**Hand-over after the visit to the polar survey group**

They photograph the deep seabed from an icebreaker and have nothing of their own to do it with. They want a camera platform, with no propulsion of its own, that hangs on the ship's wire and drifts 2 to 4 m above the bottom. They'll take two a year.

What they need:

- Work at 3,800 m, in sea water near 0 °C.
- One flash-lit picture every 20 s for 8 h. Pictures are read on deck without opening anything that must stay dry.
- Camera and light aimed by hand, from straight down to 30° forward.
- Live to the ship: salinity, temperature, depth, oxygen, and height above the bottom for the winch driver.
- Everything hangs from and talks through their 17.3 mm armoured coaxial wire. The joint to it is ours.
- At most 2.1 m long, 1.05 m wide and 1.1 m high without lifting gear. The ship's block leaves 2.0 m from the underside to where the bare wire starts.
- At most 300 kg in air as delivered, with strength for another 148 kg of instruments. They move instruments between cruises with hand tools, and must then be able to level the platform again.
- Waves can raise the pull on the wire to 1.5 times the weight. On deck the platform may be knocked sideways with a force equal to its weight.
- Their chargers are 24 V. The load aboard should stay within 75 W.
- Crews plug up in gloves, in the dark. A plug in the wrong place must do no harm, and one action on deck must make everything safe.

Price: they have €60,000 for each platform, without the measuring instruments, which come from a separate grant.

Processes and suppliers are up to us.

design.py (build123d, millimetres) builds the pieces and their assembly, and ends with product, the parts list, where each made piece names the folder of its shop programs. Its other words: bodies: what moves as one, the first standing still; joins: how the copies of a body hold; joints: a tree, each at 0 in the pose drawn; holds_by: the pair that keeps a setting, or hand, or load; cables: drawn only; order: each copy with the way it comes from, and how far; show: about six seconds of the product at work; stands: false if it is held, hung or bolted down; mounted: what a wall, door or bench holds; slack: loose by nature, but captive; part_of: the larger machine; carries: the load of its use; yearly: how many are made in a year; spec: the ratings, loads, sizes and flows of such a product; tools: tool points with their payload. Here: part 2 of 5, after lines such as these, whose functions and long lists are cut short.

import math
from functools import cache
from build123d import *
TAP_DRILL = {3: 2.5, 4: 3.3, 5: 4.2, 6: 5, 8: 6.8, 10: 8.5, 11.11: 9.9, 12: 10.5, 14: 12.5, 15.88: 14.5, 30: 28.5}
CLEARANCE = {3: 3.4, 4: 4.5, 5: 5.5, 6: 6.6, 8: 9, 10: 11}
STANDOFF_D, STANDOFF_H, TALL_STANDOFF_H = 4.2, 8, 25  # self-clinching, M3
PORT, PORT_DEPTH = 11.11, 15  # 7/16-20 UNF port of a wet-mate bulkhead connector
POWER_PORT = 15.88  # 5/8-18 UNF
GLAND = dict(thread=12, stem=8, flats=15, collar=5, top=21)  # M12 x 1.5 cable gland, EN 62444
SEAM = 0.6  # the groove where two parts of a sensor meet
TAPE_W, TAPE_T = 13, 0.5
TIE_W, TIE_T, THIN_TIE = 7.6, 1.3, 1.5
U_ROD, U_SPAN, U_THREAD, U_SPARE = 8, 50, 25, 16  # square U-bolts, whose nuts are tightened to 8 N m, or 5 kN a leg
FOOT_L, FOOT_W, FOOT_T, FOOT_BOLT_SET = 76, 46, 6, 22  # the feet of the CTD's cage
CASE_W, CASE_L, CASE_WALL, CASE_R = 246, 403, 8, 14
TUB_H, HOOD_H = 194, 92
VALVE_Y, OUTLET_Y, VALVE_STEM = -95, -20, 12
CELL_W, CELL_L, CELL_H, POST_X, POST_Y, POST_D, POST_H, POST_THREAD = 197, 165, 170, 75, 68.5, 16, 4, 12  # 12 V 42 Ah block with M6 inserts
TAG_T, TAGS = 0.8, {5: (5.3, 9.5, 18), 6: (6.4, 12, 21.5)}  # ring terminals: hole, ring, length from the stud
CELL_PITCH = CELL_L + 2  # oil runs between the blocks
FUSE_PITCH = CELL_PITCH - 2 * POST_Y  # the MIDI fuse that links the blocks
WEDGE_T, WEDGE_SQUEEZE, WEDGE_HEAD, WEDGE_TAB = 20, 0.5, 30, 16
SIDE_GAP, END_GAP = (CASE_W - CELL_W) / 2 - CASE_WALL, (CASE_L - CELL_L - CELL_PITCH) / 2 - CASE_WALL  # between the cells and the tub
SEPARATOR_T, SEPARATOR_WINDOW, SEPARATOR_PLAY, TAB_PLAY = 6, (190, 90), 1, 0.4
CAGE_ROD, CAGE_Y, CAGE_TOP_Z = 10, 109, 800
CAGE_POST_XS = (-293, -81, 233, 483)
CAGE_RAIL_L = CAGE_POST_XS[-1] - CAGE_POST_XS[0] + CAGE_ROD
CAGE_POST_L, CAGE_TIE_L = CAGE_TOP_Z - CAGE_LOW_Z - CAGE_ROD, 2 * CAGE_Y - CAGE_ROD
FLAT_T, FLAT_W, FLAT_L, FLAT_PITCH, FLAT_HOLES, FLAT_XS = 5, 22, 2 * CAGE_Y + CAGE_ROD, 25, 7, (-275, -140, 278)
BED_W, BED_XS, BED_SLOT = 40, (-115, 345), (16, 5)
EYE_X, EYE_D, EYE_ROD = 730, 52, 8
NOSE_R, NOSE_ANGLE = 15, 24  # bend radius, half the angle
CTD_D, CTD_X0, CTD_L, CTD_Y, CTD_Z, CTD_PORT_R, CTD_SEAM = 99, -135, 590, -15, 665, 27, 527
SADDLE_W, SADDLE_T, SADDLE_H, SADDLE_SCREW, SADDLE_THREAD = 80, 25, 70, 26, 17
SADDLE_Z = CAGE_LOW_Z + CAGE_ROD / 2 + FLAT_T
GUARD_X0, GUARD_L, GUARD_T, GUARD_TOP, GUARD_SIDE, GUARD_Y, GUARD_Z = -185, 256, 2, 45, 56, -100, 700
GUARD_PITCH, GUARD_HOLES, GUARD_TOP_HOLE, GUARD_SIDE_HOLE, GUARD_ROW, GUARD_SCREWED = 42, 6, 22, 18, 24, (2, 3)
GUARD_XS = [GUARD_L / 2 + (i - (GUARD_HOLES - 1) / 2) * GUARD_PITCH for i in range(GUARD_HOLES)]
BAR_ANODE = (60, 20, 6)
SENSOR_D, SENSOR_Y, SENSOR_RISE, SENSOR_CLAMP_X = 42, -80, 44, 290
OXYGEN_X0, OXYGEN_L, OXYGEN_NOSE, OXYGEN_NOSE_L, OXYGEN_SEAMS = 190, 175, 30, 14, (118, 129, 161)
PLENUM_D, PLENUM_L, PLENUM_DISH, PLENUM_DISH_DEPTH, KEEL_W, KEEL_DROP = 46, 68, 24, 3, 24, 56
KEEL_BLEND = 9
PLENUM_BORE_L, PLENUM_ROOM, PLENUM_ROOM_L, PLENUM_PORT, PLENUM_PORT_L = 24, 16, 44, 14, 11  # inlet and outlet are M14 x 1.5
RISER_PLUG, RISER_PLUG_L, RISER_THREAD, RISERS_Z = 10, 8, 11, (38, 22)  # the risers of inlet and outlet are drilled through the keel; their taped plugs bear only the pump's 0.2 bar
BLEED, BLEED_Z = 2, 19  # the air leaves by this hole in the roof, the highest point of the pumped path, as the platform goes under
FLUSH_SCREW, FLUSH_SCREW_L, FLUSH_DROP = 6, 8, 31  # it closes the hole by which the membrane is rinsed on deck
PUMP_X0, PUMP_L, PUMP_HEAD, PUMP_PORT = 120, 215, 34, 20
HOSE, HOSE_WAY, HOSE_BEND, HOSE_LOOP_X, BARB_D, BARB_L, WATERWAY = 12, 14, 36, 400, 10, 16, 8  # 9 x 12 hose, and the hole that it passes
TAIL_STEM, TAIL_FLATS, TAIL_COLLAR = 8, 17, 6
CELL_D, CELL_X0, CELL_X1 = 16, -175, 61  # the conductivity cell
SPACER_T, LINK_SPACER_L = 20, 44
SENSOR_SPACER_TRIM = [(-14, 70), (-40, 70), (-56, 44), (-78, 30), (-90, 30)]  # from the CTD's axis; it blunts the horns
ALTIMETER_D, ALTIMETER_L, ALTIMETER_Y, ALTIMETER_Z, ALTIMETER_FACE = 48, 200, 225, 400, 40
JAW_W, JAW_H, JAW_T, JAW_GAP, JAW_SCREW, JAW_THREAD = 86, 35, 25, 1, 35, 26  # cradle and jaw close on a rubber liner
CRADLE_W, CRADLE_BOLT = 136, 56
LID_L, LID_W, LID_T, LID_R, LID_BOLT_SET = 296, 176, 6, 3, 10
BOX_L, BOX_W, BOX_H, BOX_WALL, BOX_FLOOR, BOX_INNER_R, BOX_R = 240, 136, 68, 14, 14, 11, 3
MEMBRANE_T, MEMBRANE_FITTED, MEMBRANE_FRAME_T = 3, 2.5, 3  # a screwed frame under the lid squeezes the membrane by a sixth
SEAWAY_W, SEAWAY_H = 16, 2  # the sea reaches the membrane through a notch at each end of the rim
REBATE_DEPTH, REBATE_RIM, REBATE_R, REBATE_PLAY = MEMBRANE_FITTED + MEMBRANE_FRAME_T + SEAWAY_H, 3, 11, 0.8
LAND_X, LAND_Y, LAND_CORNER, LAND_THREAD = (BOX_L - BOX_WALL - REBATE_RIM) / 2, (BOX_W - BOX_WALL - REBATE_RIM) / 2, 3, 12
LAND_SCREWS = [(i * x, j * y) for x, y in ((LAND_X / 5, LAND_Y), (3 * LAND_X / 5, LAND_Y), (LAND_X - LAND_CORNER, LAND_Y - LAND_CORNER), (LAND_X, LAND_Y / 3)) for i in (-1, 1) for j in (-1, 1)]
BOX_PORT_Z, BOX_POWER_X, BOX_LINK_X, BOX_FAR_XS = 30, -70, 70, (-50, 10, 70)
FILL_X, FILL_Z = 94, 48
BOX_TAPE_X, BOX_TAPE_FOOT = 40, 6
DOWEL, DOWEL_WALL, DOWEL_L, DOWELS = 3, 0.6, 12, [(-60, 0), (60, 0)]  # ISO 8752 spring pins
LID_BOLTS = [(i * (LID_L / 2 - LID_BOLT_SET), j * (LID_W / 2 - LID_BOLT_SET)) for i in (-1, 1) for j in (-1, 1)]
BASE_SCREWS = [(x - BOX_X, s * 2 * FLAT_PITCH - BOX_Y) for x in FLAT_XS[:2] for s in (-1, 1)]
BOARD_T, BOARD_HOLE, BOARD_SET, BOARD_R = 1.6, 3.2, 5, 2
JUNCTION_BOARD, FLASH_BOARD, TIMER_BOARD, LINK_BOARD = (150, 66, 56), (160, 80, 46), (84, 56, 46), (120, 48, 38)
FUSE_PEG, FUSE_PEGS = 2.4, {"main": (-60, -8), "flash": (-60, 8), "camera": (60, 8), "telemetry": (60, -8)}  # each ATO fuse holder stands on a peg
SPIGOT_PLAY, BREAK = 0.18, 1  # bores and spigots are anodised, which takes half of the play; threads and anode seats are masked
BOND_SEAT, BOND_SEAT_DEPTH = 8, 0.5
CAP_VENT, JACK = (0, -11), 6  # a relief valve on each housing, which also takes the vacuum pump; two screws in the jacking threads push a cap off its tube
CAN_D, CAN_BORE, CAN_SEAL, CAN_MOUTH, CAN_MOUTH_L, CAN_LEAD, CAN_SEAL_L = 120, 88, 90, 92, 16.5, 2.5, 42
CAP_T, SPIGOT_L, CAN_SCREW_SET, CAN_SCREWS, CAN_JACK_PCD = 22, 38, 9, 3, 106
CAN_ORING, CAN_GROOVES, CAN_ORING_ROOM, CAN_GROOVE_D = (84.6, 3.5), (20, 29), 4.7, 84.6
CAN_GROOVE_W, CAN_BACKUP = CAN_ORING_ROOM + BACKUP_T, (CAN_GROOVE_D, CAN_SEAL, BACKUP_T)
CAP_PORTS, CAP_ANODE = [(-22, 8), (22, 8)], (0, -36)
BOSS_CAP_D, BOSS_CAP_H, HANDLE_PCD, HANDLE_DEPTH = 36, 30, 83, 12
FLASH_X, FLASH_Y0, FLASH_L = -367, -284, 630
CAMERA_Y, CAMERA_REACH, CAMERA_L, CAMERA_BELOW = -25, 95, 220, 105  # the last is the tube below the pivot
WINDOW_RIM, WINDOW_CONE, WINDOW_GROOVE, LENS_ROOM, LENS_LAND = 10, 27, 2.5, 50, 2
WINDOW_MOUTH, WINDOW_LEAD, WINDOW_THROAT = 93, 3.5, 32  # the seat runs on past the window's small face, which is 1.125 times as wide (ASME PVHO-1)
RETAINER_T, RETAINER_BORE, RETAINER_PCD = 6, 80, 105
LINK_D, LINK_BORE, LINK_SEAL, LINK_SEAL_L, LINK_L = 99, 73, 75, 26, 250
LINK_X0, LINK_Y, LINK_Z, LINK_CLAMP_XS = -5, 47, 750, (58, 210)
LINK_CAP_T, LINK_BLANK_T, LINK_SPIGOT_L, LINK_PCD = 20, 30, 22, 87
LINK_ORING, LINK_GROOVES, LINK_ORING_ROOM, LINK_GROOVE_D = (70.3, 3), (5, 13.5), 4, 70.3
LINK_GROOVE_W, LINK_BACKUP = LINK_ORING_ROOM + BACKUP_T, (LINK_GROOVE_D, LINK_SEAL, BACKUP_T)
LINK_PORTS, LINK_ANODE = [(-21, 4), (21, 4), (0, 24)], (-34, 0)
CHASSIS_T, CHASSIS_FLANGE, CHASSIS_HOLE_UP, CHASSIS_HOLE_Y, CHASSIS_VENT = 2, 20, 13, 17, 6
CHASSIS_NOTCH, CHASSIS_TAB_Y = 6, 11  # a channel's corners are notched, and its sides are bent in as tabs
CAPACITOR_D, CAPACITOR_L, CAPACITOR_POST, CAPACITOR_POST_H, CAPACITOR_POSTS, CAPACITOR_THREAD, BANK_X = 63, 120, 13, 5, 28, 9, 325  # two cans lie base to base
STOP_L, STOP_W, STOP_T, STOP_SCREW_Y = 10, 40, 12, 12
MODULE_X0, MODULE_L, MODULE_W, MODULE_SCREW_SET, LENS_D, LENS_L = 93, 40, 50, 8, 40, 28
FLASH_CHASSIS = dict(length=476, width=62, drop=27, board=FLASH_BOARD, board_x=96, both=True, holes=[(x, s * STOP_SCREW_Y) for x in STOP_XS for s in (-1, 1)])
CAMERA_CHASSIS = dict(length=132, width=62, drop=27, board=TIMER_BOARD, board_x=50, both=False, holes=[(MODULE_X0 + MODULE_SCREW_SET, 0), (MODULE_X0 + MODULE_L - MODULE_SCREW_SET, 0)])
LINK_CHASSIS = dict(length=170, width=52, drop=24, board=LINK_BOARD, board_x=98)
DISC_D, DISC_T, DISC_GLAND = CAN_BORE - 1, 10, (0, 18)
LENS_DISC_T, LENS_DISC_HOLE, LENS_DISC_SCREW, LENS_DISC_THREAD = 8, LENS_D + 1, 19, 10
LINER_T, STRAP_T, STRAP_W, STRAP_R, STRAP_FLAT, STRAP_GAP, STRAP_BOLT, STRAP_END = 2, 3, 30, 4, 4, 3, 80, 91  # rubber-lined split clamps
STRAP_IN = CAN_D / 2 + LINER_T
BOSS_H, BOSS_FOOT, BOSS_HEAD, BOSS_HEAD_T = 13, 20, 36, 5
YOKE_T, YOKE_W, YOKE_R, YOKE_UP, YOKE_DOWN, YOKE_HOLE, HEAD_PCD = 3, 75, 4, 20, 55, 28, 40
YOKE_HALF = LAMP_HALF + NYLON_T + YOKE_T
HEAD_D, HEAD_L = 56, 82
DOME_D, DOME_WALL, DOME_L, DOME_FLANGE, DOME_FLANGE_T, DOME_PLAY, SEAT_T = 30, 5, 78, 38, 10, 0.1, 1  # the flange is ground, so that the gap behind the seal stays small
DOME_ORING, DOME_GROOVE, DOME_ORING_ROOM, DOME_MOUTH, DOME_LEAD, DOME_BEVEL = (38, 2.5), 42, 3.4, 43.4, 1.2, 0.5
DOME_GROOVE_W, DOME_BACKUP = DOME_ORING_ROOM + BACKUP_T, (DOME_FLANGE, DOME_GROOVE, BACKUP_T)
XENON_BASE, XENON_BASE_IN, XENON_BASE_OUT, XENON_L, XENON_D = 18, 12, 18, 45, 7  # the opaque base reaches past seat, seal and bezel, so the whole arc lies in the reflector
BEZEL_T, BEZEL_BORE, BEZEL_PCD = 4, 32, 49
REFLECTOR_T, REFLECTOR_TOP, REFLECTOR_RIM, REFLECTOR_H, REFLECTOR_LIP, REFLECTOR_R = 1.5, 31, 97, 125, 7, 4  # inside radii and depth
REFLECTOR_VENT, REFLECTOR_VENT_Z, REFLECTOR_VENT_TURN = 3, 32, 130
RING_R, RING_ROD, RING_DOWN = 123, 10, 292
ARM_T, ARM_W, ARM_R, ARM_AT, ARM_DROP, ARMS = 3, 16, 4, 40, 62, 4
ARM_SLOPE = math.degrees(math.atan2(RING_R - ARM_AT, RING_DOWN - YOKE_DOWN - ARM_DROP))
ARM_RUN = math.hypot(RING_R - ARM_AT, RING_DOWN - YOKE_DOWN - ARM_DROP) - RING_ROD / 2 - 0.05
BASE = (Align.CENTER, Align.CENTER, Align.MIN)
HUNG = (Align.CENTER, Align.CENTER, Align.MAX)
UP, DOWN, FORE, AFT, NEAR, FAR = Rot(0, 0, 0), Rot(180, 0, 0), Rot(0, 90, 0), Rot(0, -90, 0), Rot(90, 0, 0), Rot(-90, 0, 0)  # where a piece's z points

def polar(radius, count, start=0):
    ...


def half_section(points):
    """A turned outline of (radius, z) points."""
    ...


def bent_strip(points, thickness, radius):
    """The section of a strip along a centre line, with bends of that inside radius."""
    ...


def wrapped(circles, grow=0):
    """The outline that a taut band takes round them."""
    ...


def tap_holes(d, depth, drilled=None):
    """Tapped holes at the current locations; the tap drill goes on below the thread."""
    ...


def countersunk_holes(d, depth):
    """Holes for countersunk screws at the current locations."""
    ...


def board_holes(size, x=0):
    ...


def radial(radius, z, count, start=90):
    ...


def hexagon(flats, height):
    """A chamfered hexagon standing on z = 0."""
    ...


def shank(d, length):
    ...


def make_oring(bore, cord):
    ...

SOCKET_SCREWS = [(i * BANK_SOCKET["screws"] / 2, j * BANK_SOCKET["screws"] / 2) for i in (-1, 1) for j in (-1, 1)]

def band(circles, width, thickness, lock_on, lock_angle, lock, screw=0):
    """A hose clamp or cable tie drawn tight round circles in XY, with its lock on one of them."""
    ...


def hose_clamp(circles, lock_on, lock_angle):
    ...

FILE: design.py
# On the cells' upper edges, with x pointing outward
SIDE_WEDGES = [Pos(i * CELL_W / 2, j * CELL_PITCH / 2) * Rot(0, 0, 90 - 90 * i) for i in (-1, 1) for j in (-1, 1)]
END_WEDGES = [Pos(0, j * (CELL_L + CELL_PITCH) / 2) * Rot(0, 0, 90 * j) for j in (-1, 1)]


@cache
def make_separator():
    with BuildPart() as plate:
        with BuildSketch():
            RectangleRounded(CASE_W - 2 * (CASE_WALL + SEPARATOR_PLAY), CASE_L - 2 * (CASE_WALL + SEPARATOR_PLAY), CASE_WALL)
            RectangleRounded(*SEPARATOR_WINDOW, CASE_WALL, mode=Mode.SUBTRACT)
            with Locations(*[place * Pos(-WEDGE_TAB / 2, 0) for place in SIDE_WEDGES + END_WEDGES]):
                Rectangle(WEDGE_TAB + TAB_PLAY, WEDGE_T + TAB_PLAY, mode=Mode.SUBTRACT)
        extrude(amount=SEPARATOR_T)
    return plate.part


def wedge(gap):
    """It fills the gap beside a cell, whose upper edge is the z axis. Its head lies on the cell and carries the separator, in which its tab sits."""
    wall, head, lead = gap + WEDGE_SQUEEZE, TUB_H - SEPARATOR_T - CASE_WALL - CELL_H, CASE_R - CASE_WALL
    with BuildPart() as block:
        with BuildSketch():
            Polygon((0, 0), (0, -CELL_H), (wall - lead, -CELL_H), (wall, 4 * lead - CELL_H), (wall, head), (0, head), (0, head + SEPARATOR_T - 1), (-WEDGE_TAB, head + SEPARATOR_T - 1),
                    (-WEDGE_TAB, head), (-WEDGE_HEAD, head), (-WEDGE_HEAD, 0), align=None)
        extrude(amount=WEDGE_T)
    return block.part


@cache
def make_side_wedge():
    return wedge(SIDE_GAP)


@cache
def make_end_wedge():
    return wedge(END_GAP)


CELL_POSTS = [Pos(s * POST_X, POST_Y, CELL_H + POST_H) for s in (-1, 1)]


@cache
def make_cell():
    with BuildPart() as cell:
        with BuildSketch():
            RectangleRounded(CELL_W, CELL_L, 5)
        extrude(amount=CELL_H)
        with Locations((-POST_X, POST_Y, CELL_H), (POST_X, POST_Y, CELL_H)):
            Cylinder(POST_D / 2, POST_H, align=BASE)
        with Locations(*CELL_POSTS):
            Hole(6 / 2, POST_THREAD)
    return cell.part


@cache
def make_battery_fuse():
    """Its tabs lie along y."""
    hole, width, _ = TAGS[6]
    with BuildPart() as fuse:
        with BuildSketch():
            SlotCenterToCenter(FUSE_PITCH, width, rotation=90)
            with GridLocations(0, FUSE_PITCH, 1, 2):
                Circle(hole / 2, mode=Mode.SUBTRACT)
        extrude(amount=TAG_T)
        Box(width, 16, 8, align=BASE)
    return fuse.part


@cache
def make_ring_terminal(hole, width, length):
    """Its wire leaves along +x."""
    with BuildPart() as tag:
        with BuildSketch():
            Circle(width / 2)
            Rectangle(length / 2 + 2, 3, align=(Align.MIN, Align.CENTER))
            Circle(hole / 2, mode=Mode.SUBTRACT)
        extrude(amount=TAG_T)
        with Locations(Pos(length, 0, 2) * FORE):
            Cylinder(2.4, length / 2, align=HUNG)
    return tag.part


@cache
def make_vent_valve():
    with BuildPart() as valve:
        revolve(half_section([*shank(VALVE_STEM, 18), (VALVE_STEM / 2, 0), (13, 0), (13, 4), (9, 4), (9, 10), (11, 10), (11, 19), (10, 20), (0, 20)]), Axis.Z)
    return valve.part


@cache
def make_battery_outlet():
    """A low right-angle connector, mated; its lead leaves toward +y."""
    with BuildPart() as outlet:
        with BuildSketch():
            with Locations((0, 20)):
                RectangleRounded(30, 70, 10)
        extrude(amount=18)
        fillet(outlet.edges().group_by(Axis.Z)[-1], 3)
        Cylinder(POWER_PORT / 2, 14, align=HUNG)
    return outlet.part


@cache
def make_panel_nut(d, flats):
    with BuildPart() as nut:
        add(hexagon(flats, 6))
        Hole(d / 2)
    return nut.part


# ================================================================ rod cage and CTD
def cage_rod(length):
    with BuildPart() as rod:
        Cylinder(CAGE_ROD / 2, length, align=BASE)
    return rod.part


@cache
def make_cage_rail():
    return cage_rod(CAGE_RAIL_L)


@cache
def make_cage_post():
    return cage_rod(CAGE_POST_L)


@cache
def make_cage_tie():
    return cage_rod(CAGE_TIE_L)


NOSE_SPAN = math.hypot(EYE_X - CAGE_POST_XS[-1], CAGE_Y)  # from a front post to the middle of the eye
NOSE_START = CAGE_ROD / 2 * (1 + math.sin(math.radians(NOSE_ANGLE)))
NOSE_TIP = NOSE_SPAN - EYE_D / 2 - CAGE_ROD / 2 + NOSE_R * (1 / math.sin(math.radians(NOSE_ANGLE)) - 1)  # where the legs' centre lines meet
NOSE_HALF = (NOSE_TIP - NOSE_START) * math.tan(math.radians(NOSE_ANGLE))


@cache
def make_cage_nose():
    with BuildPart() as nose:
        with BuildLine() as path:
            FilletPolyline((NOSE_START, -NOSE_HALF), (NOSE_TIP, 0), (NOSE_START, NOSE_HALF), radius=NOSE_R)
        with BuildSketch(Plane(path.line @ 0, z_dir=path.line % 0)):
            Circle(CAGE_ROD / 2)
        sweep(path=path.line)
    return nose.part


@cache
def make_cage_flat():
    with BuildPart() as flat:
        with BuildSketch():
            RectangleRounded(FLAT_W, FLAT_L, 2)
            with GridLocations(0, FLAT_PITCH, 1, FLAT_HOLES):
                Circle(CLEARANCE[6] / 2, mode=Mode.SUBTRACT)
        extrude(amount=FLAT_T)
    return flat.part


BED_SCREWS = [(0, CTD_Y + s * SADDLE_SCREW) for s in (-1, 1)]


@cache
def make_cage_bed():
    """It lies with z down, so that the countersinks are under the saddle."""
    with BuildPart() as bed:
        with BuildSketch():
            RectangleRounded(BED_W, FLAT_L, 2)
            with Locations(*[(0, CTD_Y + s * (SADDLE_W + BED_SLOT[1]) / 2) for s in (-1, 1)]):
                Rectangle(*BED_SLOT, mode=Mode.SUBTRACT)
        extrude(amount=FLAT_T)
        with Locations(*[(x, y, FLAT_T) for x, y in BED_SCREWS]):
            countersunk_holes(5, FLAT_T)
    return bed.part


@cache
def make_cage_foot():
    with BuildPart() as foot:
        with BuildSketch():
            with Locations((0, FOOT_W / 2 - CAGE_ROD)):
                RectangleRounded(FOOT_L, FOOT_W, 4)
            with Locations((-U_SPAN / 2, FOOT_BOLT_SET), (U_SPAN / 2, FOOT_BOLT_SET)):
                Circle(CLEARANCE[8] / 2, mode=Mode.SUBTRACT)
        extrude(amount=FOOT_T)
    return foot.part


SADDLE_SCREWS = [Pos(s * SADDLE_SCREW, 0, SADDLE_T / 2) * NEAR for s in (-1, 1)]


@cache
def make_saddle():
    with BuildPart() as saddle:
        with BuildSketch():
            Rectangle(SADDLE_W, SADDLE_H, align=(Align.CENTER, Align.MIN))
            with Locations((0, CTD_Z - SADDLE_Z)):
                Circle(CTD_D / 2, mode=Mode.SUBTRACT)
        extrude(amount=SADDLE_T)
        with Locations(*SADDLE_SCREWS):
            tap_holes(5, SADDLE_THREAD)
    return saddle.part


LINK_APART = math.hypot(LINK_Y - CTD_Y, LINK_Z - CTD_Z)
SENSOR_CIRCLES = [(0, 0, CTD_D / 2), (SENSOR_Y - CTD_Y, SENSOR_RISE, SENSOR_D / 2), (SENSOR_Y - CTD_Y, -SENSOR_RISE, SENSOR_D / 2)]


@cache
def make_link_spacer():
    with BuildPart() as spacer:
        with BuildSketch():
            Rectangle(LINK_SPACER_L, LINK_D)
            for x, r in ((-LINK_APART / 2, CTD_D / 2), (LINK_APART / 2, LINK_D / 2 + TAPE_T)):
                with Locations((x, 0)):
                    Circle(r, mode=Mode.SUBTRACT)
        extrude(amount=SPACER_T)
    return spacer.part


@cache
def make_sensor_spacer():
    """It fills the band between the CTD, the oxygen sensor and the pump."""
    with BuildPart() as spacer:
        with BuildSketch():
            add(wrapped(SENSOR_CIRCLES))
            Polygon(*SENSOR_SPACER_TRIM, *[(x, -y) for x, y in SENSOR_SPACER_TRIM[::-1]], align=None, mode=Mode.INTERSECT)
            for x, y, r in SENSOR_CIRCLES:
                with Locations((x, y)):
                    Circle(r, mode=Mode.SUBTRACT)
        extrude(amount=SPACER_T)
        with Locations((SENSOR_Y - CTD_Y, 0)):
            Hole(HOSE_WAY / 2)
    return spacer.part


@cache
def make_saddle_clamp():
    under = SADDLE_Z - FLAT_T - CTD_Z
    return hose_clamp([(0, 0, CTD_D / 2), (-SADDLE_W / 2, under + FLAT_T, 0), (-SADDLE_W / 2, under, 0), (SADDLE_W / 2, under, 0), (SADDLE_W / 2, under + FLAT_T, 0)], 0, 5)


@cache
def make_link_clamp():
    return hose_clamp([(0, 0, CTD_D / 2), (LINK_Y - CTD_Y, LINK_Z - CTD_Z, LINK_D / 2 + TAPE_T)], 1, 125)


@cache
def make_sensor_clamp():
    return hose_clamp(SENSOR_CIRCLES, 0, 55)


@cache
def barb():
    """A hose tail standing on z = 0."""
    root, crest = BARB_D / 2 - 0.5, BARB_D / 2
    with BuildPart() as tail:
        revolve(half_section([(0, 0), (root, 0), (root, BARB_L / 2), (crest, BARB_L / 2), (root, BARB_L), (0, BARB_L)]), Axis.Z)
    return tail.part


CTD_PORTS = [*polar(CTD_PORT_R, 3, 90), (0, 0)]
GUARD_SCREWS = [(GUARD_X0 + GUARD_XS[k], GUARD_Y + GUARD_ROW) for k in GUARD_SCREWED]


@cache
def make_ctd():
    """Along x from its connector end, with the conductivity cell on two posts at its side."""
    cell_y, post_top = GUARD_Y + GUARD_ROW - CTD_Y, GUARD_Z - GUARD_T - CTD_Z
    with BuildPart() as ctd:
        with BuildSketch(Plane.YZ):
            Circle(CTD_D / 2)
        extrude(amount=CTD_L)
        chamfer(ctd.edges().filter_by(GeomType.CIRCLE), 2)
        with Locations(Pos(CTD_SEAM, 0) * FORE):
            Torus(CTD_D / 2, SEAM, mode=Mode.SUBTRACT)
        with Locations(Pos(CTD_L, 0) * FORE):
            Cylinder(14, 20, align=BASE)
        with Locations(*[(x - CTD_X0, cell_y + 3, post_top) for x, _ in GUARD_SCREWS]):
            Box(18, 32, post_top + 14, align=HUNG)
        with Locations(Pos(CELL_X1 - CTD_X0, SENSOR_Y - CTD_Y) * FORE):
            Cylinder(CELL_D / 2, CELL_X1 - CELL_X0, align=HUNG)
            add(barb())
            Hole(WATERWAY / 2, CELL_X1 - CELL_X0)
        with Locations(*[(x - CTD_X0, cell_y, post_top) for x, _ in GUARD_SCREWS]):
            Hole(5 / 2, 12)
        with Locations(*[Pos(0, y, z) * AFT for y, z in CTD_PORTS]):
            Hole(PORT / 2, PORT_DEPTH)
    return ctd.part


GUARD_LINE = [(GUARD_TOP, -GUARD_T / 2), (GUARD_T / 2, -GUARD_T / 2), (GUARD_T / 2, -GUARD_SIDE)]


@cache
def make_cell_guard():
    """Along x from 0; its outside corner is the x axis, with the top toward +y and the side down."""
    with BuildPart() as guard:
        extrude(Plane.YZ * bent_strip(GUARD_LINE, GUARD_T, GUARD_T), GUARD_L, dir=(1, 0, 0))
        for k, x in enumerate(GUARD_XS):
            with Locations((x, GUARD_ROW)):
                Hole((CLEARANCE[5] if k in GUARD_SCREWED else GUARD_TOP_HOLE) / 2, 2 * GUARD_T)
            with Locations(Pos(x, 0, -GUARD_ROW) * NEAR):
                Hole(GUARD_SIDE_HOLE / 2, 2 * GUARD_T)
    return guard.part


@cache
def make_bar_anode():
    with BuildPart() as anode:
        Box(*BAR_ANODE, align=BASE)
        with GridLocations(GUARD_PITCH, 0, 2, 1):
            Hole(CLEARANCE[5] / 2)
    return anode.part


@cache
def make_oxygen_sensor():
    with BuildPart() as sensor:
        revolve(half_section([*shank(OXYGEN_NOSE, OXYGEN_NOSE_L), (OXYGEN_NOSE / 2, 0), (SENSOR_D / 2, 0), (SENSOR_D / 2, OXYGEN_L - 1), (SENSOR_D / 2 - 1, OXYGEN_L), (0, OXYGEN_L)]), Axis.Z)
        with Locations(*[(0, 0, z) for z in OXYGEN_SEAMS]):
            Torus(SENSOR_D / 2, SEAM, mode=Mode.SUBTRACT)
        with Locations((0, 0, OXYGEN_L)):
            Hole(PORT / 2, PORT_DEPTH)
    return sensor.part


PLENUM_THREAD_L, RISER = OXYGEN_NOSE_L + 3, TAP_DRILL[RISER_PLUG]
PLENUM_PORTS = [Pos(SENSOR_RISE, 0, -PLENUM_L) * DOWN, Pos(SENSOR_RISE, 0, 0)]
PLENUM_WAYS = PLENUM_L - RISERS_Z[0] + RISER / 4, RISERS_Z[1] + RISER / 4  # how deep the ports are drilled to meet their risers
RISERS = [Pos(KEEL_DROP, 0, -z) * FORE for z in RISERS_Z]
BLEED_PORT, FLUSH_PORT = Pos(-PLENUM_D / 2, 0, -BLEED_Z) * AFT, Pos(FLUSH_DROP, -KEEL_W / 2, -RISERS_Z[0]) * NEAR


@cache
def plenum_outline():
    with BuildSketch() as outline:
        Circle(PLENUM_D / 2)
        Rectangle(KEEL_DROP, KEEL_W, align=(Align.MIN, Align.CENTER))
        fillet(outline.vertices().filter_by_position(Axis.X, 1, PLENUM_D / 2), KEEL_BLEND)
        fillet(outline.vertices().group_by(Axis.X)[-1], 2)
    return outline.sketch


@cache
def make_plenum():
    """It leads the pumped water past the oxygen sensor's membrane. Its keel hangs down, along +x."""
    with BuildPart() as plenum:
        extrude(plenum_outline(), PLENUM_L, dir=(0, 0, -1))
        tap_holes(OXYGEN_NOSE, PLENUM_THREAD_L, PLENUM_BORE_L)
        Hole(PLENUM_ROOM / 2, PLENUM_ROOM_L)
        with Locations((0, 0, -PLENUM_L)):
            Hole(PLENUM_DISH / 2, PLENUM_DISH_DEPTH)
        for port, depth in zip(PLENUM_PORTS, PLENUM_WAYS):
            with Locations(port):
                tap_holes(PLENUM_PORT, PLENUM_PORT_L)
                Hole(WATERWAY / 2, depth)
        with Locations(*RISERS):
            tap_holes(RISER_PLUG, RISER_THREAD, KEEL_DROP)
        with Locations(BLEED_PORT):
            Hole(BLEED / 2, PLENUM_D / 2)
        with Locations(FLUSH_PORT):
            Hole(FLUSH_SCREW / 2, KEEL_W / 2)
    return plenum.part


@cache
def make_hose_tail():
    with BuildPart() as tail:
        revolve(half_section([*shank(PLENUM_PORT, TAIL_STEM), (PLENUM_PORT / 2, 0), (0, 0)]), Axis.Z)
        add(hexagon(TAIL_FLATS, TAIL_COLLAR))
        with Locations((0, 0, TAIL_COLLAR)):
            add(barb())
        Hole(WATERWAY / 2)
    return tail.part


@cache
def make_pump():
    """It draws in through the tail on its nose, and blows out at the side of its head."""
    with BuildPart() as pump:
        revolve(half_section([(0, 0), (SENSOR_D / 2 - 3, 0), (SENSOR_D / 2, 3), (SENSOR_D / 2, PUMP_HEAD - 2), (SENSOR_D / 2 - 2, PUMP_HEAD - 2), (SENSOR_D / 2 - 2, PUMP_HEAD),
                              (SENSOR_D / 2, PUMP_HEAD), (SENSOR_D / 2, PUMP_L - 1), (SENSOR_D / 2 - 1, PUMP_L), (0, PUMP_L)]), Axis.Z)
        with Locations((0, 0, PUMP_L)):
            Hole(PORT / 2, PORT_DEPTH)
        with Locations(DOWN):
            add(barb())
            Hole(WATERWAY / 2, PUMP_PORT)
        with Locations(Pos(0, SENSOR_D / 2, PUMP_PORT) * FAR):
            Hole(BARB_D / 2, SENSOR_D / 2 + BARB_D / 2)
    return pump.part


@cache
def make_altimeter():
    """It stands on its transducer, and sounds downward."""
    with BuildPart() as altimeter:
        revolve(half_section([(0, 0), (ALTIMETER_FACE / 2, 0), (ALTIMETER_D / 2, 4), (ALTIMETER_D / 2, ALTIMETER_L - 1), (ALTIMETER_D / 2 - 1, ALTIMETER_L), (0, ALTIMETER_L)]), Axis.Z)
        with Locations((0, 0, ALTIMETER_L)):
            Hole(PORT / 2, PORT_DEPTH)
    return altimeter.part


JAW_SCREWS = [Pos(s * JAW_SCREW, JAW_GAP, JAW_T / 2) * NEAR for s in (-1, 1)]
CRADLE_BOLTS = [Pos(s * CRADLE_BOLT, JAW_GAP, JAW_T / 2) * NEAR for s in (-1, 1)]


def clamp_block(width):
    """Half of a split clamp about z."""
    with BuildPart() as block:
        with BuildSketch():
            with Locations((0, JAW_GAP)):
                Rectangle(width, JAW_H - JAW_GAP, align=(Align.CENTER, Align.MIN))
            Circle(ALTIMETER_D / 2 + LINER_T, mode=Mode.SUBTRACT)
        extrude(amount=JAW_T)
    return block.part


@cache
def make_altimeter_cradle():
    with BuildPart() as cradle:
        add(clamp_block(CRADLE_W))
        with Locations(*CRADLE_BOLTS):
            Hole(CLEARANCE[10] / 2, JAW_H)
        with Locations(*JAW_SCREWS):
            tap_holes(6, JAW_THREAD)
    return cradle.part


@cache
def make_altimeter_jaw():
    with BuildPart() as jaw:
        add(clamp_block(JAW_W))
        with Locations(*JAW_SCREWS):
            Hole(CLEARANCE[6] / 2, JAW_H)
    return jaw.part


# ================================================================ junction box
@cache
def make_box_base():
    with BuildPart() as base:
        with BuildSketch():
            RectangleRounded(LID_L, LID_W, LID_R)
        extrude(amount=LID_T)
        with Locations(*LID_BOLTS):
            Hole(6 / 2)
        with Locations(*DOWELS):
            Hole(DOWEL / 2)
        with Locations(*[(x, y, LID_T) for x, y in BASE_SCREWS]):
            countersunk_holes(6, LID_T)
    return base.part


@cache
def make_box_lid():
    with BuildPart() as lid:
        with BuildSketch():
            RectangleRounded(LID_L, LID_W, LID_R)
        extrude(amount=LID_T)
        with Locations(*LID_BOLTS):
            Hole(CLEARANCE[6] / 2)
    return lid.part


MEMBRANE_SIZE = BOX_L - 2 * REBATE_RIM - REBATE_PLAY, BOX_W - 2 * REBATE_RIM - REBATE_PLAY, REBATE_R


@cache
def make_membrane():
    with BuildPart() as membrane:
        with BuildSketch():
            RectangleRounded(*MEMBRANE_SIZE)
        extrude(amount=MEMBRANE_T)
        with Locations(*LAND_SCREWS):
            Hole(CLEARANCE[3] / 2)
    return membrane.part


@cache
def make_membrane_frame():
    with BuildPart() as ring:
        with BuildSketch():
            RectangleRounded(*MEMBRANE_SIZE)
            RectangleRounded(BOX_L - 2 * BOX_WALL, BOX_W - 2 * BOX_WALL, BOX_INNER_R, mode=Mode.SUBTRACT)
        extrude(amount=MEMBRANE_FRAME_T)
        with Locations(*[(x, y, MEMBRANE_FRAME_T) for x, y in LAND_SCREWS]):
            countersunk_holes(3, MEMBRANE_FRAME_T)
    return ring.part


BOX_PORTS = [(Pos(BOX_POWER_X, -BOX_W / 2, BOX_PORT_Z) * NEAR, POWER_PORT), (Pos(BOX_LINK_X, -BOX_W / 2, BOX_PORT_Z) * NEAR, PORT),
             *[(Pos(x, BOX_W / 2, BOX_PORT_Z) * FAR, PORT) for x in BOX_FAR_XS], (Pos(FILL_X, -BOX_W / 2, FILL_Z) * NEAR, 6)]
BOX_DOWEL_HOLE, BOX_DOWEL_DEPTH, BOX_STANDOFF_DEPTH = DOWEL + 0.4, 7, 8


@cache
def make_box_body():
    with BuildPart() as body:
        with BuildSketch():
            RectangleRounded(BOX_L, BOX_W, BOX_R)
        extrude(amount=BOX_H)
        with BuildSketch(Plane.XY.offset(BOX_FLOOR)):
            RectangleRounded(BOX_L - 2 * BOX_WALL, BOX_W - 2 * BOX_WALL, BOX_INNER_R)
        extrude(amount=BOX_H, mode=Mode.SUBTRACT)
        with BuildSketch(Plane.XY.offset(BOX_H - REBATE_DEPTH)):
            RectangleRounded(BOX_L - 2 * REBATE_RIM, BOX_W - 2 * REBATE_RIM, REBATE_R)
        extrude(amount=REBATE_DEPTH, mode=Mode.SUBTRACT)
        with Locations((0, 0, BOX_H)):
            Box(BOX_L, SEAWAY_W, SEAWAY_H, align=HUNG, mode=Mode.SUBTRACT)
        with Locations(*[(x, y, BOX_H - REBATE_DEPTH) for x, y in LAND_SCREWS]):
            tap_holes(3, LAND_THREAD)
        for place, d in BOX_PORTS:
            with Locations(place):
                Hole(d / 2, BOX_WALL + 3)
        with Locations(*[(x, y, BOX_FLOOR) for x, y in board_holes(JUNCTION_BOARD)]):
            tap_holes(3, BOX_STANDOFF_DEPTH)
        with Locations(*DOWELS):
            Hole(BOX_DOWEL_HOLE / 2, BOX_DOWEL_DEPTH)
    return body.part


@cache
def make_box_tape():
    with BuildPart() as tape:
        for out, up in ((TAPE_T, BOX_H), (BOX_TAPE_FOOT, TAPE_T)):
            Box(TAPE_W, out, up, align=(Align.CENTER, Align.MAX, Align.MIN))
    return tape.part


def bare_board(size):
    with BuildPart() as board:
        with BuildSketch():
            RectangleRounded(*size[:2], BOARD_R)
            with Locations(*board_holes(size)):
                Circle(BOARD_HOLE / 2, mode=Mode.SUBTRACT)
        extrude(amount=BOARD_T)
    return board.part


@cache
def make_junction_board():
    with BuildPart() as board:
        add(bare_board(JUNCTION_BOARD))
        with Locations(*FUSE_PEGS.values()):
            Hole(FUSE_PEG / 2)
    return board.part


@cache
def make_flash_board():
    return bare_board(FLASH_BOARD)


@cache
def make_timer_board():
    return bare_board(TIMER_BOARD)


@cache
def make_telemetry_board():
    return bare_board(LINK_BOARD)


# ================================================================ pressure housings
# Bores from a tube's end inward. The mouth is wider than the seal land, so that the O-rings pass the screw holes unhurt.
CAN_END = [(CAN_MOUTH / 2 + BREAK / 2, 0), (CAN_MOUTH / 2, BREAK / 2), (CAN_MOUTH / 2, CAN_MOUTH_L), (CAN_SEAL / 2, CAN_MOUTH_L + CAN_LEAD), (CAN_SEAL / 2, CAN_SEAL_L), (CAN_BORE / 2, CAN_SEAL_L + 1)]
LINK_END = [(LINK_SEAL / 2 + 1, 0), (LINK_SEAL / 2, CAN_LEAD), (LINK_SEAL / 2, LINK_SEAL_L), (LINK_BORE / 2, LINK_SEAL_L + 1)]
# Spigots from the shoulder (z = 0) down to their end
CAN_SPIGOT = [((CAN_MOUTH - SPIGOT_PLAY) / 2, 0), ((CAN_MOUTH - SPIGOT_PLAY) / 2, 1 - CAN_MOUTH_L), ((CAN_SEAL - SPIGOT_PLAY) / 2, -CAN_MOUTH_L),
              ((CAN_SEAL - SPIGOT_PLAY) / 2, BREAK - SPIGOT_L), ((CAN_SEAL - SPIGOT_PLAY) / 2 - BREAK, -SPIGOT_L)]
LINK_SPIGOT = [((LINK_SEAL - SPIGOT_PLAY) / 2, 0), ((LINK_SEAL - SPIGOT_PLAY) / 2, BREAK - LINK_SPIGOT_L), ((LINK_SEAL - SPIGOT_PLAY) / 2 - BREAK, -LINK_SPIGOT_L)]
CAN_SCREW_DEPTH, LINK_SCREW_DEPTH, CHASSIS_SCREW_DEPTH, ANODE_SCREW_DEPTH = 12.5, 12, 10, 10
LINK_SCREWS = polar(LINK_PCD / 2, 4, 45)
CAN_JACKS, LINK_JACKS, BLANK_JACKS = polar(CAN_JACK_PCD / 2, 2), polar(LINK_PCD / 2, 2), polar(LINK_PCD / 2, 2, 90)


def flange_outline(d, thickness):
    return [(d / 2 - BREAK, thickness), (d / 2, thickness - BREAK), (d / 2, 0)]


def tube_section(d, end, length):
    return half_section([(d / 2, 0), *end, *[(r, length - z) for r, z in end[::-1]], (d / 2, length)])


def cut_grooves(root, width, starts):
    for z in starts:
        revolve(half_section([(root / 2, -z), (root, -z), (root, -z - width), (root / 2, -z - width)]), Axis.Z, mode=Mode.SUBTRACT)


def chassis_screws(chassis):
    return [(s * CHASSIS_HOLE_Y, CHASSIS_HOLE_UP - chassis["drop"]) for s in (-1, 1)]

def can_screws(length):
    return radial(CAN_D / 2, CAN_SCREW_SET, CAN_SCREWS, -90) + radial(CAN_D / 2, length - CAN_SCREW_SET, CAN_SCREWS)


CAP_SCREWS = radial((CAN_MOUTH - SPIGOT_PLAY) / 2, -CAN_SCREW_SET, CAN_SCREWS)


def can_tube(length):
    with BuildPart() as tube:
        revolve(tube_section(CAN_D, CAN_END, length), Axis.Z)
        with Locations(*can_screws(length)):
            countersunk_holes(5, (CAN_D - CAN_BORE) / 2 + 1)
    return tube.part


@cache
def make_flash_tube():
    return can_tube(FLASH_L)


@cache
def make_camera_tube():
    return can_tube(CAMERA_L)


def can_cap(outside):
    """A cap of the 120 mm housings, from the outline of its outer face."""
    with BuildPart() as cap:
        revolve(half_section([*outside, *flange_outline(CAN_D, CAP_T), *CAN_SPIGOT, (0, -SPIGOT_L)]), Axis.Z)
        cut_grooves(CAN_GROOVE_D, CAN_GROOVE_W, CAN_GROOVES)
        with Locations(*CAP_SCREWS):
            tap_holes(5, CAN_SCREW_DEPTH)
    return cap.part


@cache
def make_port_cap():
    with BuildPart() as cap:
        add(can_cap([(0, CAP_T)]))
        with Locations(*[(x, y, CAP_T) for x, y in (*CAP_PORTS, CAP_VENT)]):
            tap_holes(PORT, PORT_DEPTH, CAP_T + SPIGOT_L)
        with Locations(*CAN_JACKS):
            Hole(JACK / 2)
        with Locations((*CAP_ANODE, CAP_T)):
            tap_holes(5, ANODE_SCREW_DEPTH)
        with Locations(*[Pos(x, y, -SPIGOT_L) * DOWN for x, y in chassis_screws(FLASH_CHASSIS)]):
            tap_holes(4, CHASSIS_SCREW_DEPTH)
    return cap.part


BOSS_CAP_TOP = CAP_T + BOSS_CAP_H
BOSS_OUTLINE = [(BOSS_CAP_D / 2 - BREAK, BOSS_CAP_TOP), (BOSS_CAP_D / 2, BOSS_CAP_TOP - BREAK), (BOSS_CAP_D / 2, CAP_T)]
HANDLE_HOLES = polar(HANDLE_PCD / 2, 4, 20)  # the cap is drawn out by a handle screwed into these
SOCKET_SCREW_DEPTH = 8


@cache
def make_boss_cap():
    with BuildPart() as cap:
        add(can_cap([(0, BOSS_CAP_TOP), *BOSS_OUTLINE]))
        with Locations((0, 0, BOSS_CAP_TOP)):
            tap_holes(POWER_PORT, PORT_DEPTH, BOSS_CAP_TOP + SPIGOT_L)
        with Locations(*[(x, y, CAP_T) for x, y in HANDLE_HOLES]):
            tap_holes(10, HANDLE_DEPTH)
        with Locations(*[Pos(x, y, -SPIGOT_L) * DOWN for x, y in SOCKET_SCREWS]):
            tap_holes(3, SOCKET_SCREW_DEPTH)
    return cap.part


WINDOW_T, WINDOW_EYE = WINDOW_RIM + WINDOW_CONE, CAN_SEAL / 2 - WINDOW_CONE
THROAT_Z = CAP_T - WINDOW_RIM - (CAN_SEAL - WINDOW_THROAT) / 2
WINDOW_SEAT = [(WINDOW_MOUTH / 2, CAP_T), (CAN_SEAL / 2, CAP_T - WINDOW_LEAD), (CAN_SEAL / 2, CAP_T - WINDOW_RIM), (WINDOW_THROAT / 2, THROAT_Z), (WINDOW_THROAT / 2, THROAT_Z - LENS_LAND)]
LENS_RECESS = [(LENS_ROOM / 2, THROAT_Z - LENS_LAND), (LENS_ROOM / 2, -SPIGOT_L)]
RETAINER_SCREWS = polar(RETAINER_PCD / 2, 4, 45)


@cache
def make_window_port():
    with BuildPart() as port:
        add(can_cap([(0, CAP_T)]))
        revolve(half_section([(0, CAP_T), *WINDOW_SEAT, *LENS_RECESS, (0, -SPIGOT_L)]), Axis.Z, mode=Mode.SUBTRACT)
        with Locations(*[(x, y, CAP_T) for x, y in RETAINER_SCREWS]):
            tap_holes(4, LINK_SCREW_DEPTH)
        with Locations(*CAN_JACKS):
            Hole(JACK / 2)
    return port.part


WINDOW_OUTLINE = [(CAN_SEAL / 2 - 0.1, 0), (CAN_SEAL / 2 - 0.1, -WINDOW_RIM - 0.1), (WINDOW_EYE, -WINDOW_T)]


@cache
def make_window():
    """A 90 degree cone that passes the sea's load into its seat."""
    with BuildPart() as window:
        revolve(half_section([(0, 0), *WINDOW_OUTLINE, (0, -WINDOW_T)]), Axis.Z)
        cut_grooves(CAN_GROOVE_D, CAN_GROOVE_W, [WINDOW_GROOVE])
    return window.part


def flat_ring(outside, bore, thickness, holes, hole):
    with BuildPart() as ring:
        with BuildSketch():
            Circle(outside / 2)
            Circle(bore / 2, mode=Mode.SUBTRACT)
            with Locations(*holes):
                Circle(hole / 2, mode=Mode.SUBTRACT)
        extrude(amount=thickness)
    return ring.part


@cache
def make_window_retainer():
    with BuildPart() as retainer:
        add(flat_ring(CAN_D, RETAINER_BORE, RETAINER_T, RETAINER_SCREWS, CLEARANCE[4]))
        with Locations(*CAN_JACKS):
            Hole(CLEARANCE[JACK] / 2)
    return retainer.part


@cache
def make_telemetry_tube():
    with BuildPart() as tube:
        revolve(tube_section(LINK_D, LINK_END, LINK_L), Axis.Z)
        with Locations(*[(x, y, LINK_L) for x, y in LINK_SCREWS], *[Pos(x, y) * DOWN for x, y in LINK_SCREWS]):
            tap_holes(4, LINK_SCREW_DEPTH)
    return tube.part


def link_cap(thickness, jacks):
    with BuildPart() as cap:
        revolve(half_section([(0, thickness), *flange_outline(LINK_D, thickness), *LINK_SPIGOT, (0, -LINK_SPIGOT_L)]), Axis.Z)
        cut_grooves(LINK_GROOVE_D, LINK_GROOVE_W, LINK_GROOVES)
        with Locations(*[(x, y, thickness) for x, y in LINK_SCREWS]):
            CounterBoreHole(CLEARANCE[4] / 2, BOND_SEAT / 2, BOND_SEAT_DEPTH)
        with Locations(*jacks):
            Hole(JACK / 2)
    return cap.part


@cache
def make_telemetry_cap():
    with BuildPart() as cap:
        add(link_cap(LINK_CAP_T, LINK_JACKS))
        with Locations(*[(x, y, LINK_CAP_T) for x, y in (*LINK_PORTS, CAP_VENT)]):
            tap_holes(PORT, PORT_DEPTH, LINK_CAP_T + LINK_SPIGOT_L)
        with Locations(*[Pos(x, y, -LINK_SPIGOT_L) * DOWN for x, y in chassis_screws(LINK_CHASSIS)]):
            tap_holes(4, CHASSIS_SCREW_DEPTH)
    return cap.part


@cache
def make_telemetry_blank():
    with BuildPart() as cap:
        add(link_cap(LINK_BLANK_T, BLANK_JACKS))
        with Locations((*LINK_ANODE, LINK_BLANK_T)):
            tap_holes(5, ANODE_SCREW_DEPTH)
    return cap.part


def channel_chassis(length, width, drop, board, board_x, both, holes):
    """A channel along x. The tabs at x = 0 are screwed to a cap, and drop is how far the floor lies off the housing's axis."""
    t, side, notch = CHASSIS_T, (width - CHASSIS_T) / 2, CHASSIS_NOTCH
    ends = [Pos(0, 0), Pos(length, 0) * Rot(0, 0, 180)][:1 + both]
    section = Plane.YZ.offset(notch) * bent_strip([(-side, CHASSIS_FLANGE), (-side, t / 2), (side, t / 2), (side, CHASSIS_FLANGE)], t, t)
    tabs = [Plane.XY.offset(notch) * bent_strip([(notch, s * side), (t / 2, s * side), (t / 2, s * CHASSIS_TAB_Y)], t, t) for s in (-1, 1)]
    with BuildPart() as tray:
        extrude(section, length - notch * len(ends), dir=(1, 0, 0))
        with Locations(*ends):
            Box(notch, width - 2 * notch, t, align=(Align.MIN, Align.CENTER, Align.MIN))
        for end in ends:
            for tab in tabs:
                extrude(end * tab, CHASSIS_FLANGE - notch, dir=(0, 0, 1))
        with Locations(*[end * Pos(0, s * CHASSIS_HOLE_Y, CHASSIS_HOLE_UP) * FORE for end in ends for s in (-1, 1)], *holes):
            Hole(CLEARANCE[4] / 2, 2 * t)
        with Locations(*board_holes(board, board_x)):
            Hole(STANDOFF_D / 2, 2 * t)
    return tray.part


@cache
def make_flash_chassis():
    return channel_chassis(**FLASH_CHASSIS)


@cache
def make_camera_chassis():
    return channel_chassis(**CAMERA_CHASSIS)


LINK_CHASSIS_LINE = [(CHASSIS_T / 2, CHASSIS_FLANGE), (CHASSIS_T / 2, CHASSIS_T / 2), (LINK_CHASSIS["length"], CHASSIS_T / 2)]
LINK_FLANGE_HOLES = [(-CHASSIS_HOLE_Y, CLEARANCE[4]), (0, CHASSIS_VENT), (CHASSIS_HOLE_Y, CLEARANCE[4])]


@cache
def make_telemetry_chassis():
    """It carries only its board. The middle hole of its flange lies over the relief valve's bore."""
    with BuildPart() as tray:
        extrude(Plane.XZ * bent_strip(LINK_CHASSIS_LINE, CHASSIS_T, CHASSIS_T), LINK_CHASSIS["width"] / 2, both=True)
        for y, d in LINK_FLANGE_HOLES:
            with Locations(Pos(0, y, CHASSIS_HOLE_UP) * FORE):
                Hole(d / 2, 2 * CHASSIS_T)
        with Locations(*board_holes(LINK_BOARD, LINK_CHASSIS["board_x"])):
            Hole(STANDOFF_D / 2, 2 * CHASSIS_T)
    return tray.part


@cache
def make_chassis_disc():
    """It steadies the free end of the flash chassis in the bore, and carries the gland that grips the bank's pigtail."""
    with BuildPart() as disc:
        Cylinder(DISC_D / 2, DISC_T, align=BASE)
        with Locations(DISC_GLAND):
            Hole(GLAND["thread"] / 2)
        with Locations(*chassis_screws(FLASH_CHASSIS)):
            Hole(4 / 2)
    return disc.part


LENS_DISC_SCREWS = [(i * LENS_DISC_SCREW, j * LENS_DISC_SCREW) for i in (-1, 1) for j in (-1, 1)]


@cache
def make_lens_disc():
    """It is screwed to the camera module's front, and steadies the lens in the bore."""
    with BuildPart() as disc:
        Cylinder(DISC_D / 2, LENS_DISC_T, align=BASE)
        Hole(LENS_DISC_HOLE / 2)
        with Locations(*[(x, y, LENS_DISC_T) for x, y in LENS_DISC_SCREWS]):
            countersunk_holes(3, LENS_DISC_T)
    return disc.part


CAPACITOR_TERMINALS = [Pos(s * CAPACITOR_POSTS / 2, 0, CAPACITOR_L + CAPACITOR_POST_H) for s in (-1, 1)]


@cache
def make_capacitor():
    """It stands on its insulated base."""
    with BuildPart() as capacitor:
        Cylinder(CAPACITOR_D / 2, CAPACITOR_L, align=BASE)
        fillet(capacitor.edges().filter_by(GeomType.CIRCLE), 2)
        with Locations(*CAPACITOR_TERMINALS):
            Cylinder(CAPACITOR_POST / 2, CAPACITOR_POST_H, align=HUNG)
            Hole(5 / 2, CAPACITOR_THREAD)
    return capacitor.part


STOP_SCREWS = [(0, s * STOP_SCREW_Y) for s in (-1, 1)]


@cache
def make_capacitor_stop():
    with BuildPart() as stop:
        with BuildSketch():
            RectangleRounded(STOP_L, STOP_W, 2)
        extrude(amount=STOP_T)
        with Locations(*STOP_SCREWS):
            Hole(4 / 2)
    return stop.part


@cache
def make_capacitor_tie():
    corner = 2 * CHASSIS_T
    half = FLASH_CHASSIS["width"] / 2 - corner
    return band([(0, CHASSIS_T + CAPACITOR_D / 2, CAPACITOR_D / 2), (-half, corner, corner), (half, corner, corner)], TIE_W, 1, 0, 35, (4, 8, TIE_W + 3))


MODULE_FRONT = Pos(MODULE_L, 0, MODULE_W / 2) * FORE


@cache
def make_camera_module():
    """It stands on z = 0 and looks along +x."""
    with BuildPart() as module:
        Box(MODULE_L, MODULE_W, MODULE_W, align=(Align.MIN, Align.CENTER, Align.MIN))
        fillet(module.edges().filter_by(Axis.X), 4)
        with Locations(MODULE_FRONT):
            Cylinder(LENS_D / 2, LENS_L, align=BASE)
            with Locations(*LENS_DISC_SCREWS):
                Hole(3 / 2, LENS_DISC_THREAD)
        with Locations(MODULE_FRONT * Pos(0, 0, LENS_L)):
            Hole(LENS_D / 2 - 4, 2)
        with Locations(*[(x - MODULE_X0, y) for x, y in CAMERA_CHASSIS["holes"]]):
            Hole(4 / 2, 8)
    return module.part


STRAP_EAR, STRAP_APART = STRAP_GAP + STRAP_T + STRAP_R, STRAP_IN + STRAP_T + STRAP_R  # the centres of the ears' bends: their height, and their distance square to the flat beside them
STRAP_TURN = math.degrees(math.acos(STRAP_EAR / math.hypot(STRAP_APART, STRAP_FLAT)) - math.atan(STRAP_FLAT / STRAP_APART))  # each ear is bent through this
STRAP_EAR_X = math.sqrt(STRAP_APART ** 2 + STRAP_FLAT ** 2 - STRAP_EAR ** 2)


@cache
def make_clamp_half():
    """Half of a split clamp about z, with its crown toward +y. The hole in the crown lets the tap through the boss that is welded over it."""
    middle, sine, cosine = STRAP_IN + STRAP_T / 2, math.sin(math.radians(STRAP_TURN)), math.cos(math.radians(STRAP_TURN))
    with BuildPart() as strap:
        with BuildSketch():
            with BuildLine() as path:
                ThreePointArc((-middle * sine, middle * cosine), (0, middle), (middle * sine, middle * cosine))
                for s in (-1, 1):
                    flat = Line((s * middle * sine, middle * cosine), (s * (middle * sine + STRAP_FLAT * cosine), middle * cosine - STRAP_FLAT * sine))
                    ear = Line((s * STRAP_END, STRAP_GAP + STRAP_T / 2), (s * STRAP_EAR_X, STRAP_GAP + STRAP_T / 2))
                    TangentArc(ear @ 1, flat @ 1, tangent=ear % 1)
            trace(path.line, line_width=STRAP_T)
        extrude(amount=STRAP_W / 2, both=True)
        with Locations(*[Pos(s * STRAP_BOLT, STRAP_GAP) * NEAR for s in (-1, 1)]):
            Hole(CLEARANCE[8] / 2, 2 * STRAP_T)
        with Locations(Pos(0, middle) * NEAR):
            Hole(CLEARANCE[10] / 2, 2 * STRAP_T)
    return strap.part


CLAMP_BOSS_OUTLINE = [(BOSS_HEAD / 2 - 0.5, BOSS_H), (BOSS_HEAD / 2, BOSS_H - 0.5), (BOSS_HEAD / 2, BOSS_H - BOSS_HEAD_T), (BOSS_FOOT / 2, BOSS_H - BOSS_HEAD_T), (BOSS_FOOT / 2, 0)]


@cache
def make_clamp_boss():
    with BuildPart() as boss:
        revolve(half_section([(0, BOSS_H), *CLAMP_BOSS_OUTLINE, (0, 0)]), Axis.Z)
        Hole(10 / 2)
    return boss.part


# ================================================================ flash head
YOKE_SIDE, YOKE_FLOOR = YOKE_HALF - YOKE_T / 2, YOKE_T / 2 - YOKE_DOWN
YOKE_LINE = [(-YOKE_SIDE, YOKE_UP), (-YOKE_SIDE, YOKE_FLOOR), (YOKE_SIDE, YOKE_FLOOR), (YOKE_SIDE, YOKE_UP)]
ARM_LINE = [(0, 0), (0, -ARM_DROP), (ARM_RUN * math.sin(math.radians(ARM_SLOPE)), -ARM_DROP - ARM_RUN * math.cos(math.radians(ARM_SLOPE)))]


@cache
def make_yoke():
    """Its pivot is the y axis."""
    with BuildPart() as yoke:
        extrude(Plane.YZ * bent_strip(YOKE_LINE, YOKE_T, YOKE_R), YOKE_W / 2, both=True)
        with Locations(NEAR):
            Hole(CLEARANCE[10] / 2)
        Hole(YOKE_HOLE / 2)
        with Locations(*polar(HEAD_PCD / 2, 4)):
            Hole(CLEARANCE[4] / 2)
    return yoke.part


@cache
def make_guard_arm():
    """It hangs from the origin and spreads toward +x."""
    with BuildPart() as arm:
        extrude(Plane.XZ * bent_strip(ARM_LINE, ARM_T, ARM_R), ARM_W / 2, both=True)
    return arm.part


@cache
def make_guard_ring():
    return make_oring(2 * RING_R - RING_ROD, RING_ROD)


DOME_POCKET = DOME_FLANGE_T + SEAT_T
HEAD_OUTSIDE = [(HEAD_D / 2 - 0.5, 0), (HEAD_D / 2, -0.5), (HEAD_D / 2, 0.5 - HEAD_L), (HEAD_D / 2 - 0.5, -HEAD_L)]
HEAD_INSIDE = [(DOME_MOUTH / 2, -HEAD_L), (DOME_GROOVE / 2, DOME_LEAD - HEAD_L), (DOME_GROOVE / 2, DOME_GROOVE_W - HEAD_L), ((DOME_FLANGE + DOME_PLAY) / 2, DOME_GROOVE_W - HEAD_L),
               ((DOME_FLANGE + DOME_PLAY) / 2, DOME_POCKET - HEAD_L), (XENON_BASE / 2 + 0.1, DOME_POCKET - HEAD_L), (XENON_BASE / 2 + 0.1, DOME_POCKET + XENON_BASE_IN - HEAD_L)]
BEZEL_SCREWS, BEZEL_SCREW_DEPTH = polar(BEZEL_PCD / 2, 4, 45), 8


@cache
def make_head_body():
    with BuildPart() as body:
        revolve(half_section([(0, 0), *HEAD_OUTSIDE, *HEAD_INSIDE, (0, HEAD_INSIDE[-1][1])]), Axis.Z)
        tap_holes(POWER_PORT, PORT_DEPTH, HEAD_L)
        with Locations(*polar(HEAD_PCD / 2, 4)):
            tap_holes(4, CHASSIS_SCREW_DEPTH)
        with Locations(*[Pos(x, y, -HEAD_L) * DOWN for x, y in BEZEL_SCREWS]):
            tap_holes(3, BEZEL_SCREW_DEPTH)
    return body.part


@cache
def make_dome():
    with BuildPart() as dome:
        for radius, mode in ((DOME_D / 2, Mode.ADD), (DOME_D / 2 - DOME_WALL, Mode.SUBTRACT)):
            with BuildSketch(Plane.XZ):
                with BuildLine():
                    tip = DOME_L - DOME_D / 2
                    rim = [(DOME_FLANGE / 2, 0), (DOME_FLANGE / 2, DOME_FLANGE_T), (radius, DOME_FLANGE_T)] if mode == Mode.ADD else [(radius, 0)]
                    Polyline((0, tip + radius), (0, 0), *rim, (radius, tip))
                    RadiusArc((radius, tip), (0, tip + radius), -radius)
                make_face()
            revolve(axis=Axis.Z, mode=mode)
        chamfer(dome.edges().filter_by(GeomType.CIRCLE).group_by(SortBy.RADIUS)[-1], DOME_BEVEL)
    return dome.part


@cache
def make_xenon_tube():
    with BuildPart() as tube:
        with BuildLine(Plane.XZ) as path:
            Line((-5, 0), (-5, XENON_L))
            ThreePointArc((-5, XENON_L), (0, XENON_L + 5), (5, XENON_L))
            Line((5, XENON_L), (5, 0))
        with BuildSketch():
            with Locations((-5, 0)):
                Circle(XENON_D / 2)
        sweep(path=path.line)
        Cylinder(XENON_BASE / 2, XENON_BASE_IN + XENON_BASE_OUT, align=HUNG)
    return tube.part


@cache
def make_bezel():
    return flat_ring(HEAD_D + 2, BEZEL_BORE, BEZEL_T, BEZEL_SCREWS, CLEARANCE[3])


REFLECTOR_INSIDE = [(BEZEL_BORE / 2, 0), (REFLECTOR_TOP, 0), (REFLECTOR_RIM, REFLECTOR_H - REFLECTOR_LIP), (REFLECTOR_RIM, REFLECTOR_H)]
REFLECTOR_FLARE = math.atan2(REFLECTOR_RIM - REFLECTOR_TOP, REFLECTOR_H - REFLECTOR_LIP)
VENT_PLACE = Rot(0, 0, REFLECTOR_VENT_TURN) * Pos(REFLECTOR_TOP + REFLECTOR_VENT_Z * math.tan(REFLECTOR_FLARE), 0, REFLECTOR_VENT_Z) * Rot(0, 90 + math.degrees(REFLECTOR_FLARE), 0) * Pos(0, 0, REFLECTOR_T)


@cache
def make_reflector():
    """The inside of its flat is z = 0, and it opens toward +z."""
    with BuildPart() as reflector:
        with BuildSketch(Plane.XZ):
            with BuildLine():
                FilletPolyline(*REFLECTOR_INSIDE, radius=REFLECTOR_R)
                offset(amount=REFLECTOR_T, side=Side.RIGHT)
            make_face()
        revolve(axis=Axis.Z)
        with Locations(*BEZEL_SCREWS):
            Hole(CLEARANCE[3] / 2, 2 * REFLECTOR_T)
        with Locations(VENT_PLACE):
            Hole(REFLECTOR_VENT / 2, 2 * REFLECTOR_T)
    return reflector.part


# ================================================================ bridle and termination
def bow_centre(bar, pin, gap, length, bow, eye):
    return pin / 2 + length - bow / 2


def bow_leg(bar, pin, gap, length, bow, eye):
    """The two ends of a straight leg, as (y, z)."""
    foot, radius = Vector((gap + bar + 1) / 2, 0.2 * pin), (bow + bar) / 2
    reach = Vector(0, bow_centre(bar, pin, gap, length, bow, eye)) - foot
    return foot, foot + reach.normalized().rotate(Axis.Z, -math.degrees(math.asin(radius / reach.length))) * math.sqrt(reach.length ** 2 - radius ** 2)


@cache
def make_shackle_bow(bar, pin, gap, length, bow, eye):
    """Its pin is the y axis, and the bow rises along z. The eye at +y is tapped."""
    foot, touch = bow_leg(bar, pin, gap, length, bow, eye)
    leg, top, radius = foot.X, bow_centre(bar, pin, gap, length, bow, eye), (bow + bar) / 2
    with BuildPart() as shackle:
        with BuildLine(Plane.YZ) as path:
            Line((foot.X, foot.Y), (touch.X, touch.Y))
            ThreePointArc((touch.X, touch.Y), (0, top + radius), (-touch.X, touch.Y))
            Line((-touch.X, touch.Y), (-foot.X, foot.Y))
        with BuildSketch(Plane(path.line @ 0, z_dir=path.line % 0)):
            Circle(bar / 2)
        sweep(path=path.line)
        with Locations(Pos(0, -leg) * NEAR, Pos(0, leg) * NEAR):
            Cylinder(eye / 2, bar + 1)
        with Locations(NEAR):
            Hole(pin / 2)
        with Locations(Pos(0, -leg) * NEAR):
            Hole(pin / 2 + 0.3, bar)
        with Locations(*[turn * Pos(0, 0, gap / 2 + bar + 1) for turn in (NEAR, FAR)]):
            Cylinder(0.75 * pin, bar, align=BASE, mode=Mode.SUBTRACT)
    return shackle.part


@cache
def make_shackle_pin(bar, pin, gap, length, bow, eye):
    """Along z, with its collar and drilled thumb lug at +z."""
    half = gap / 2 + bar + 1
    with BuildPart() as screw:
        revolve(half_section([*shank(pin, half + 1), (pin / 2, half), (0.7 * pin, half), (0.7 * pin, half + 0.25 * pin), (0, half + 0.25 * pin)]), Axis.Z)
        with BuildSketch(Plane.XZ):
            with Locations((0, half + 0.7 * pin)):
                Circle(0.62 * pin)
                Circle(0.2 * pin, mode=Mode.SUBTRACT)
        extrude(amount=0.22 * pin, both=True)
    return screw.part
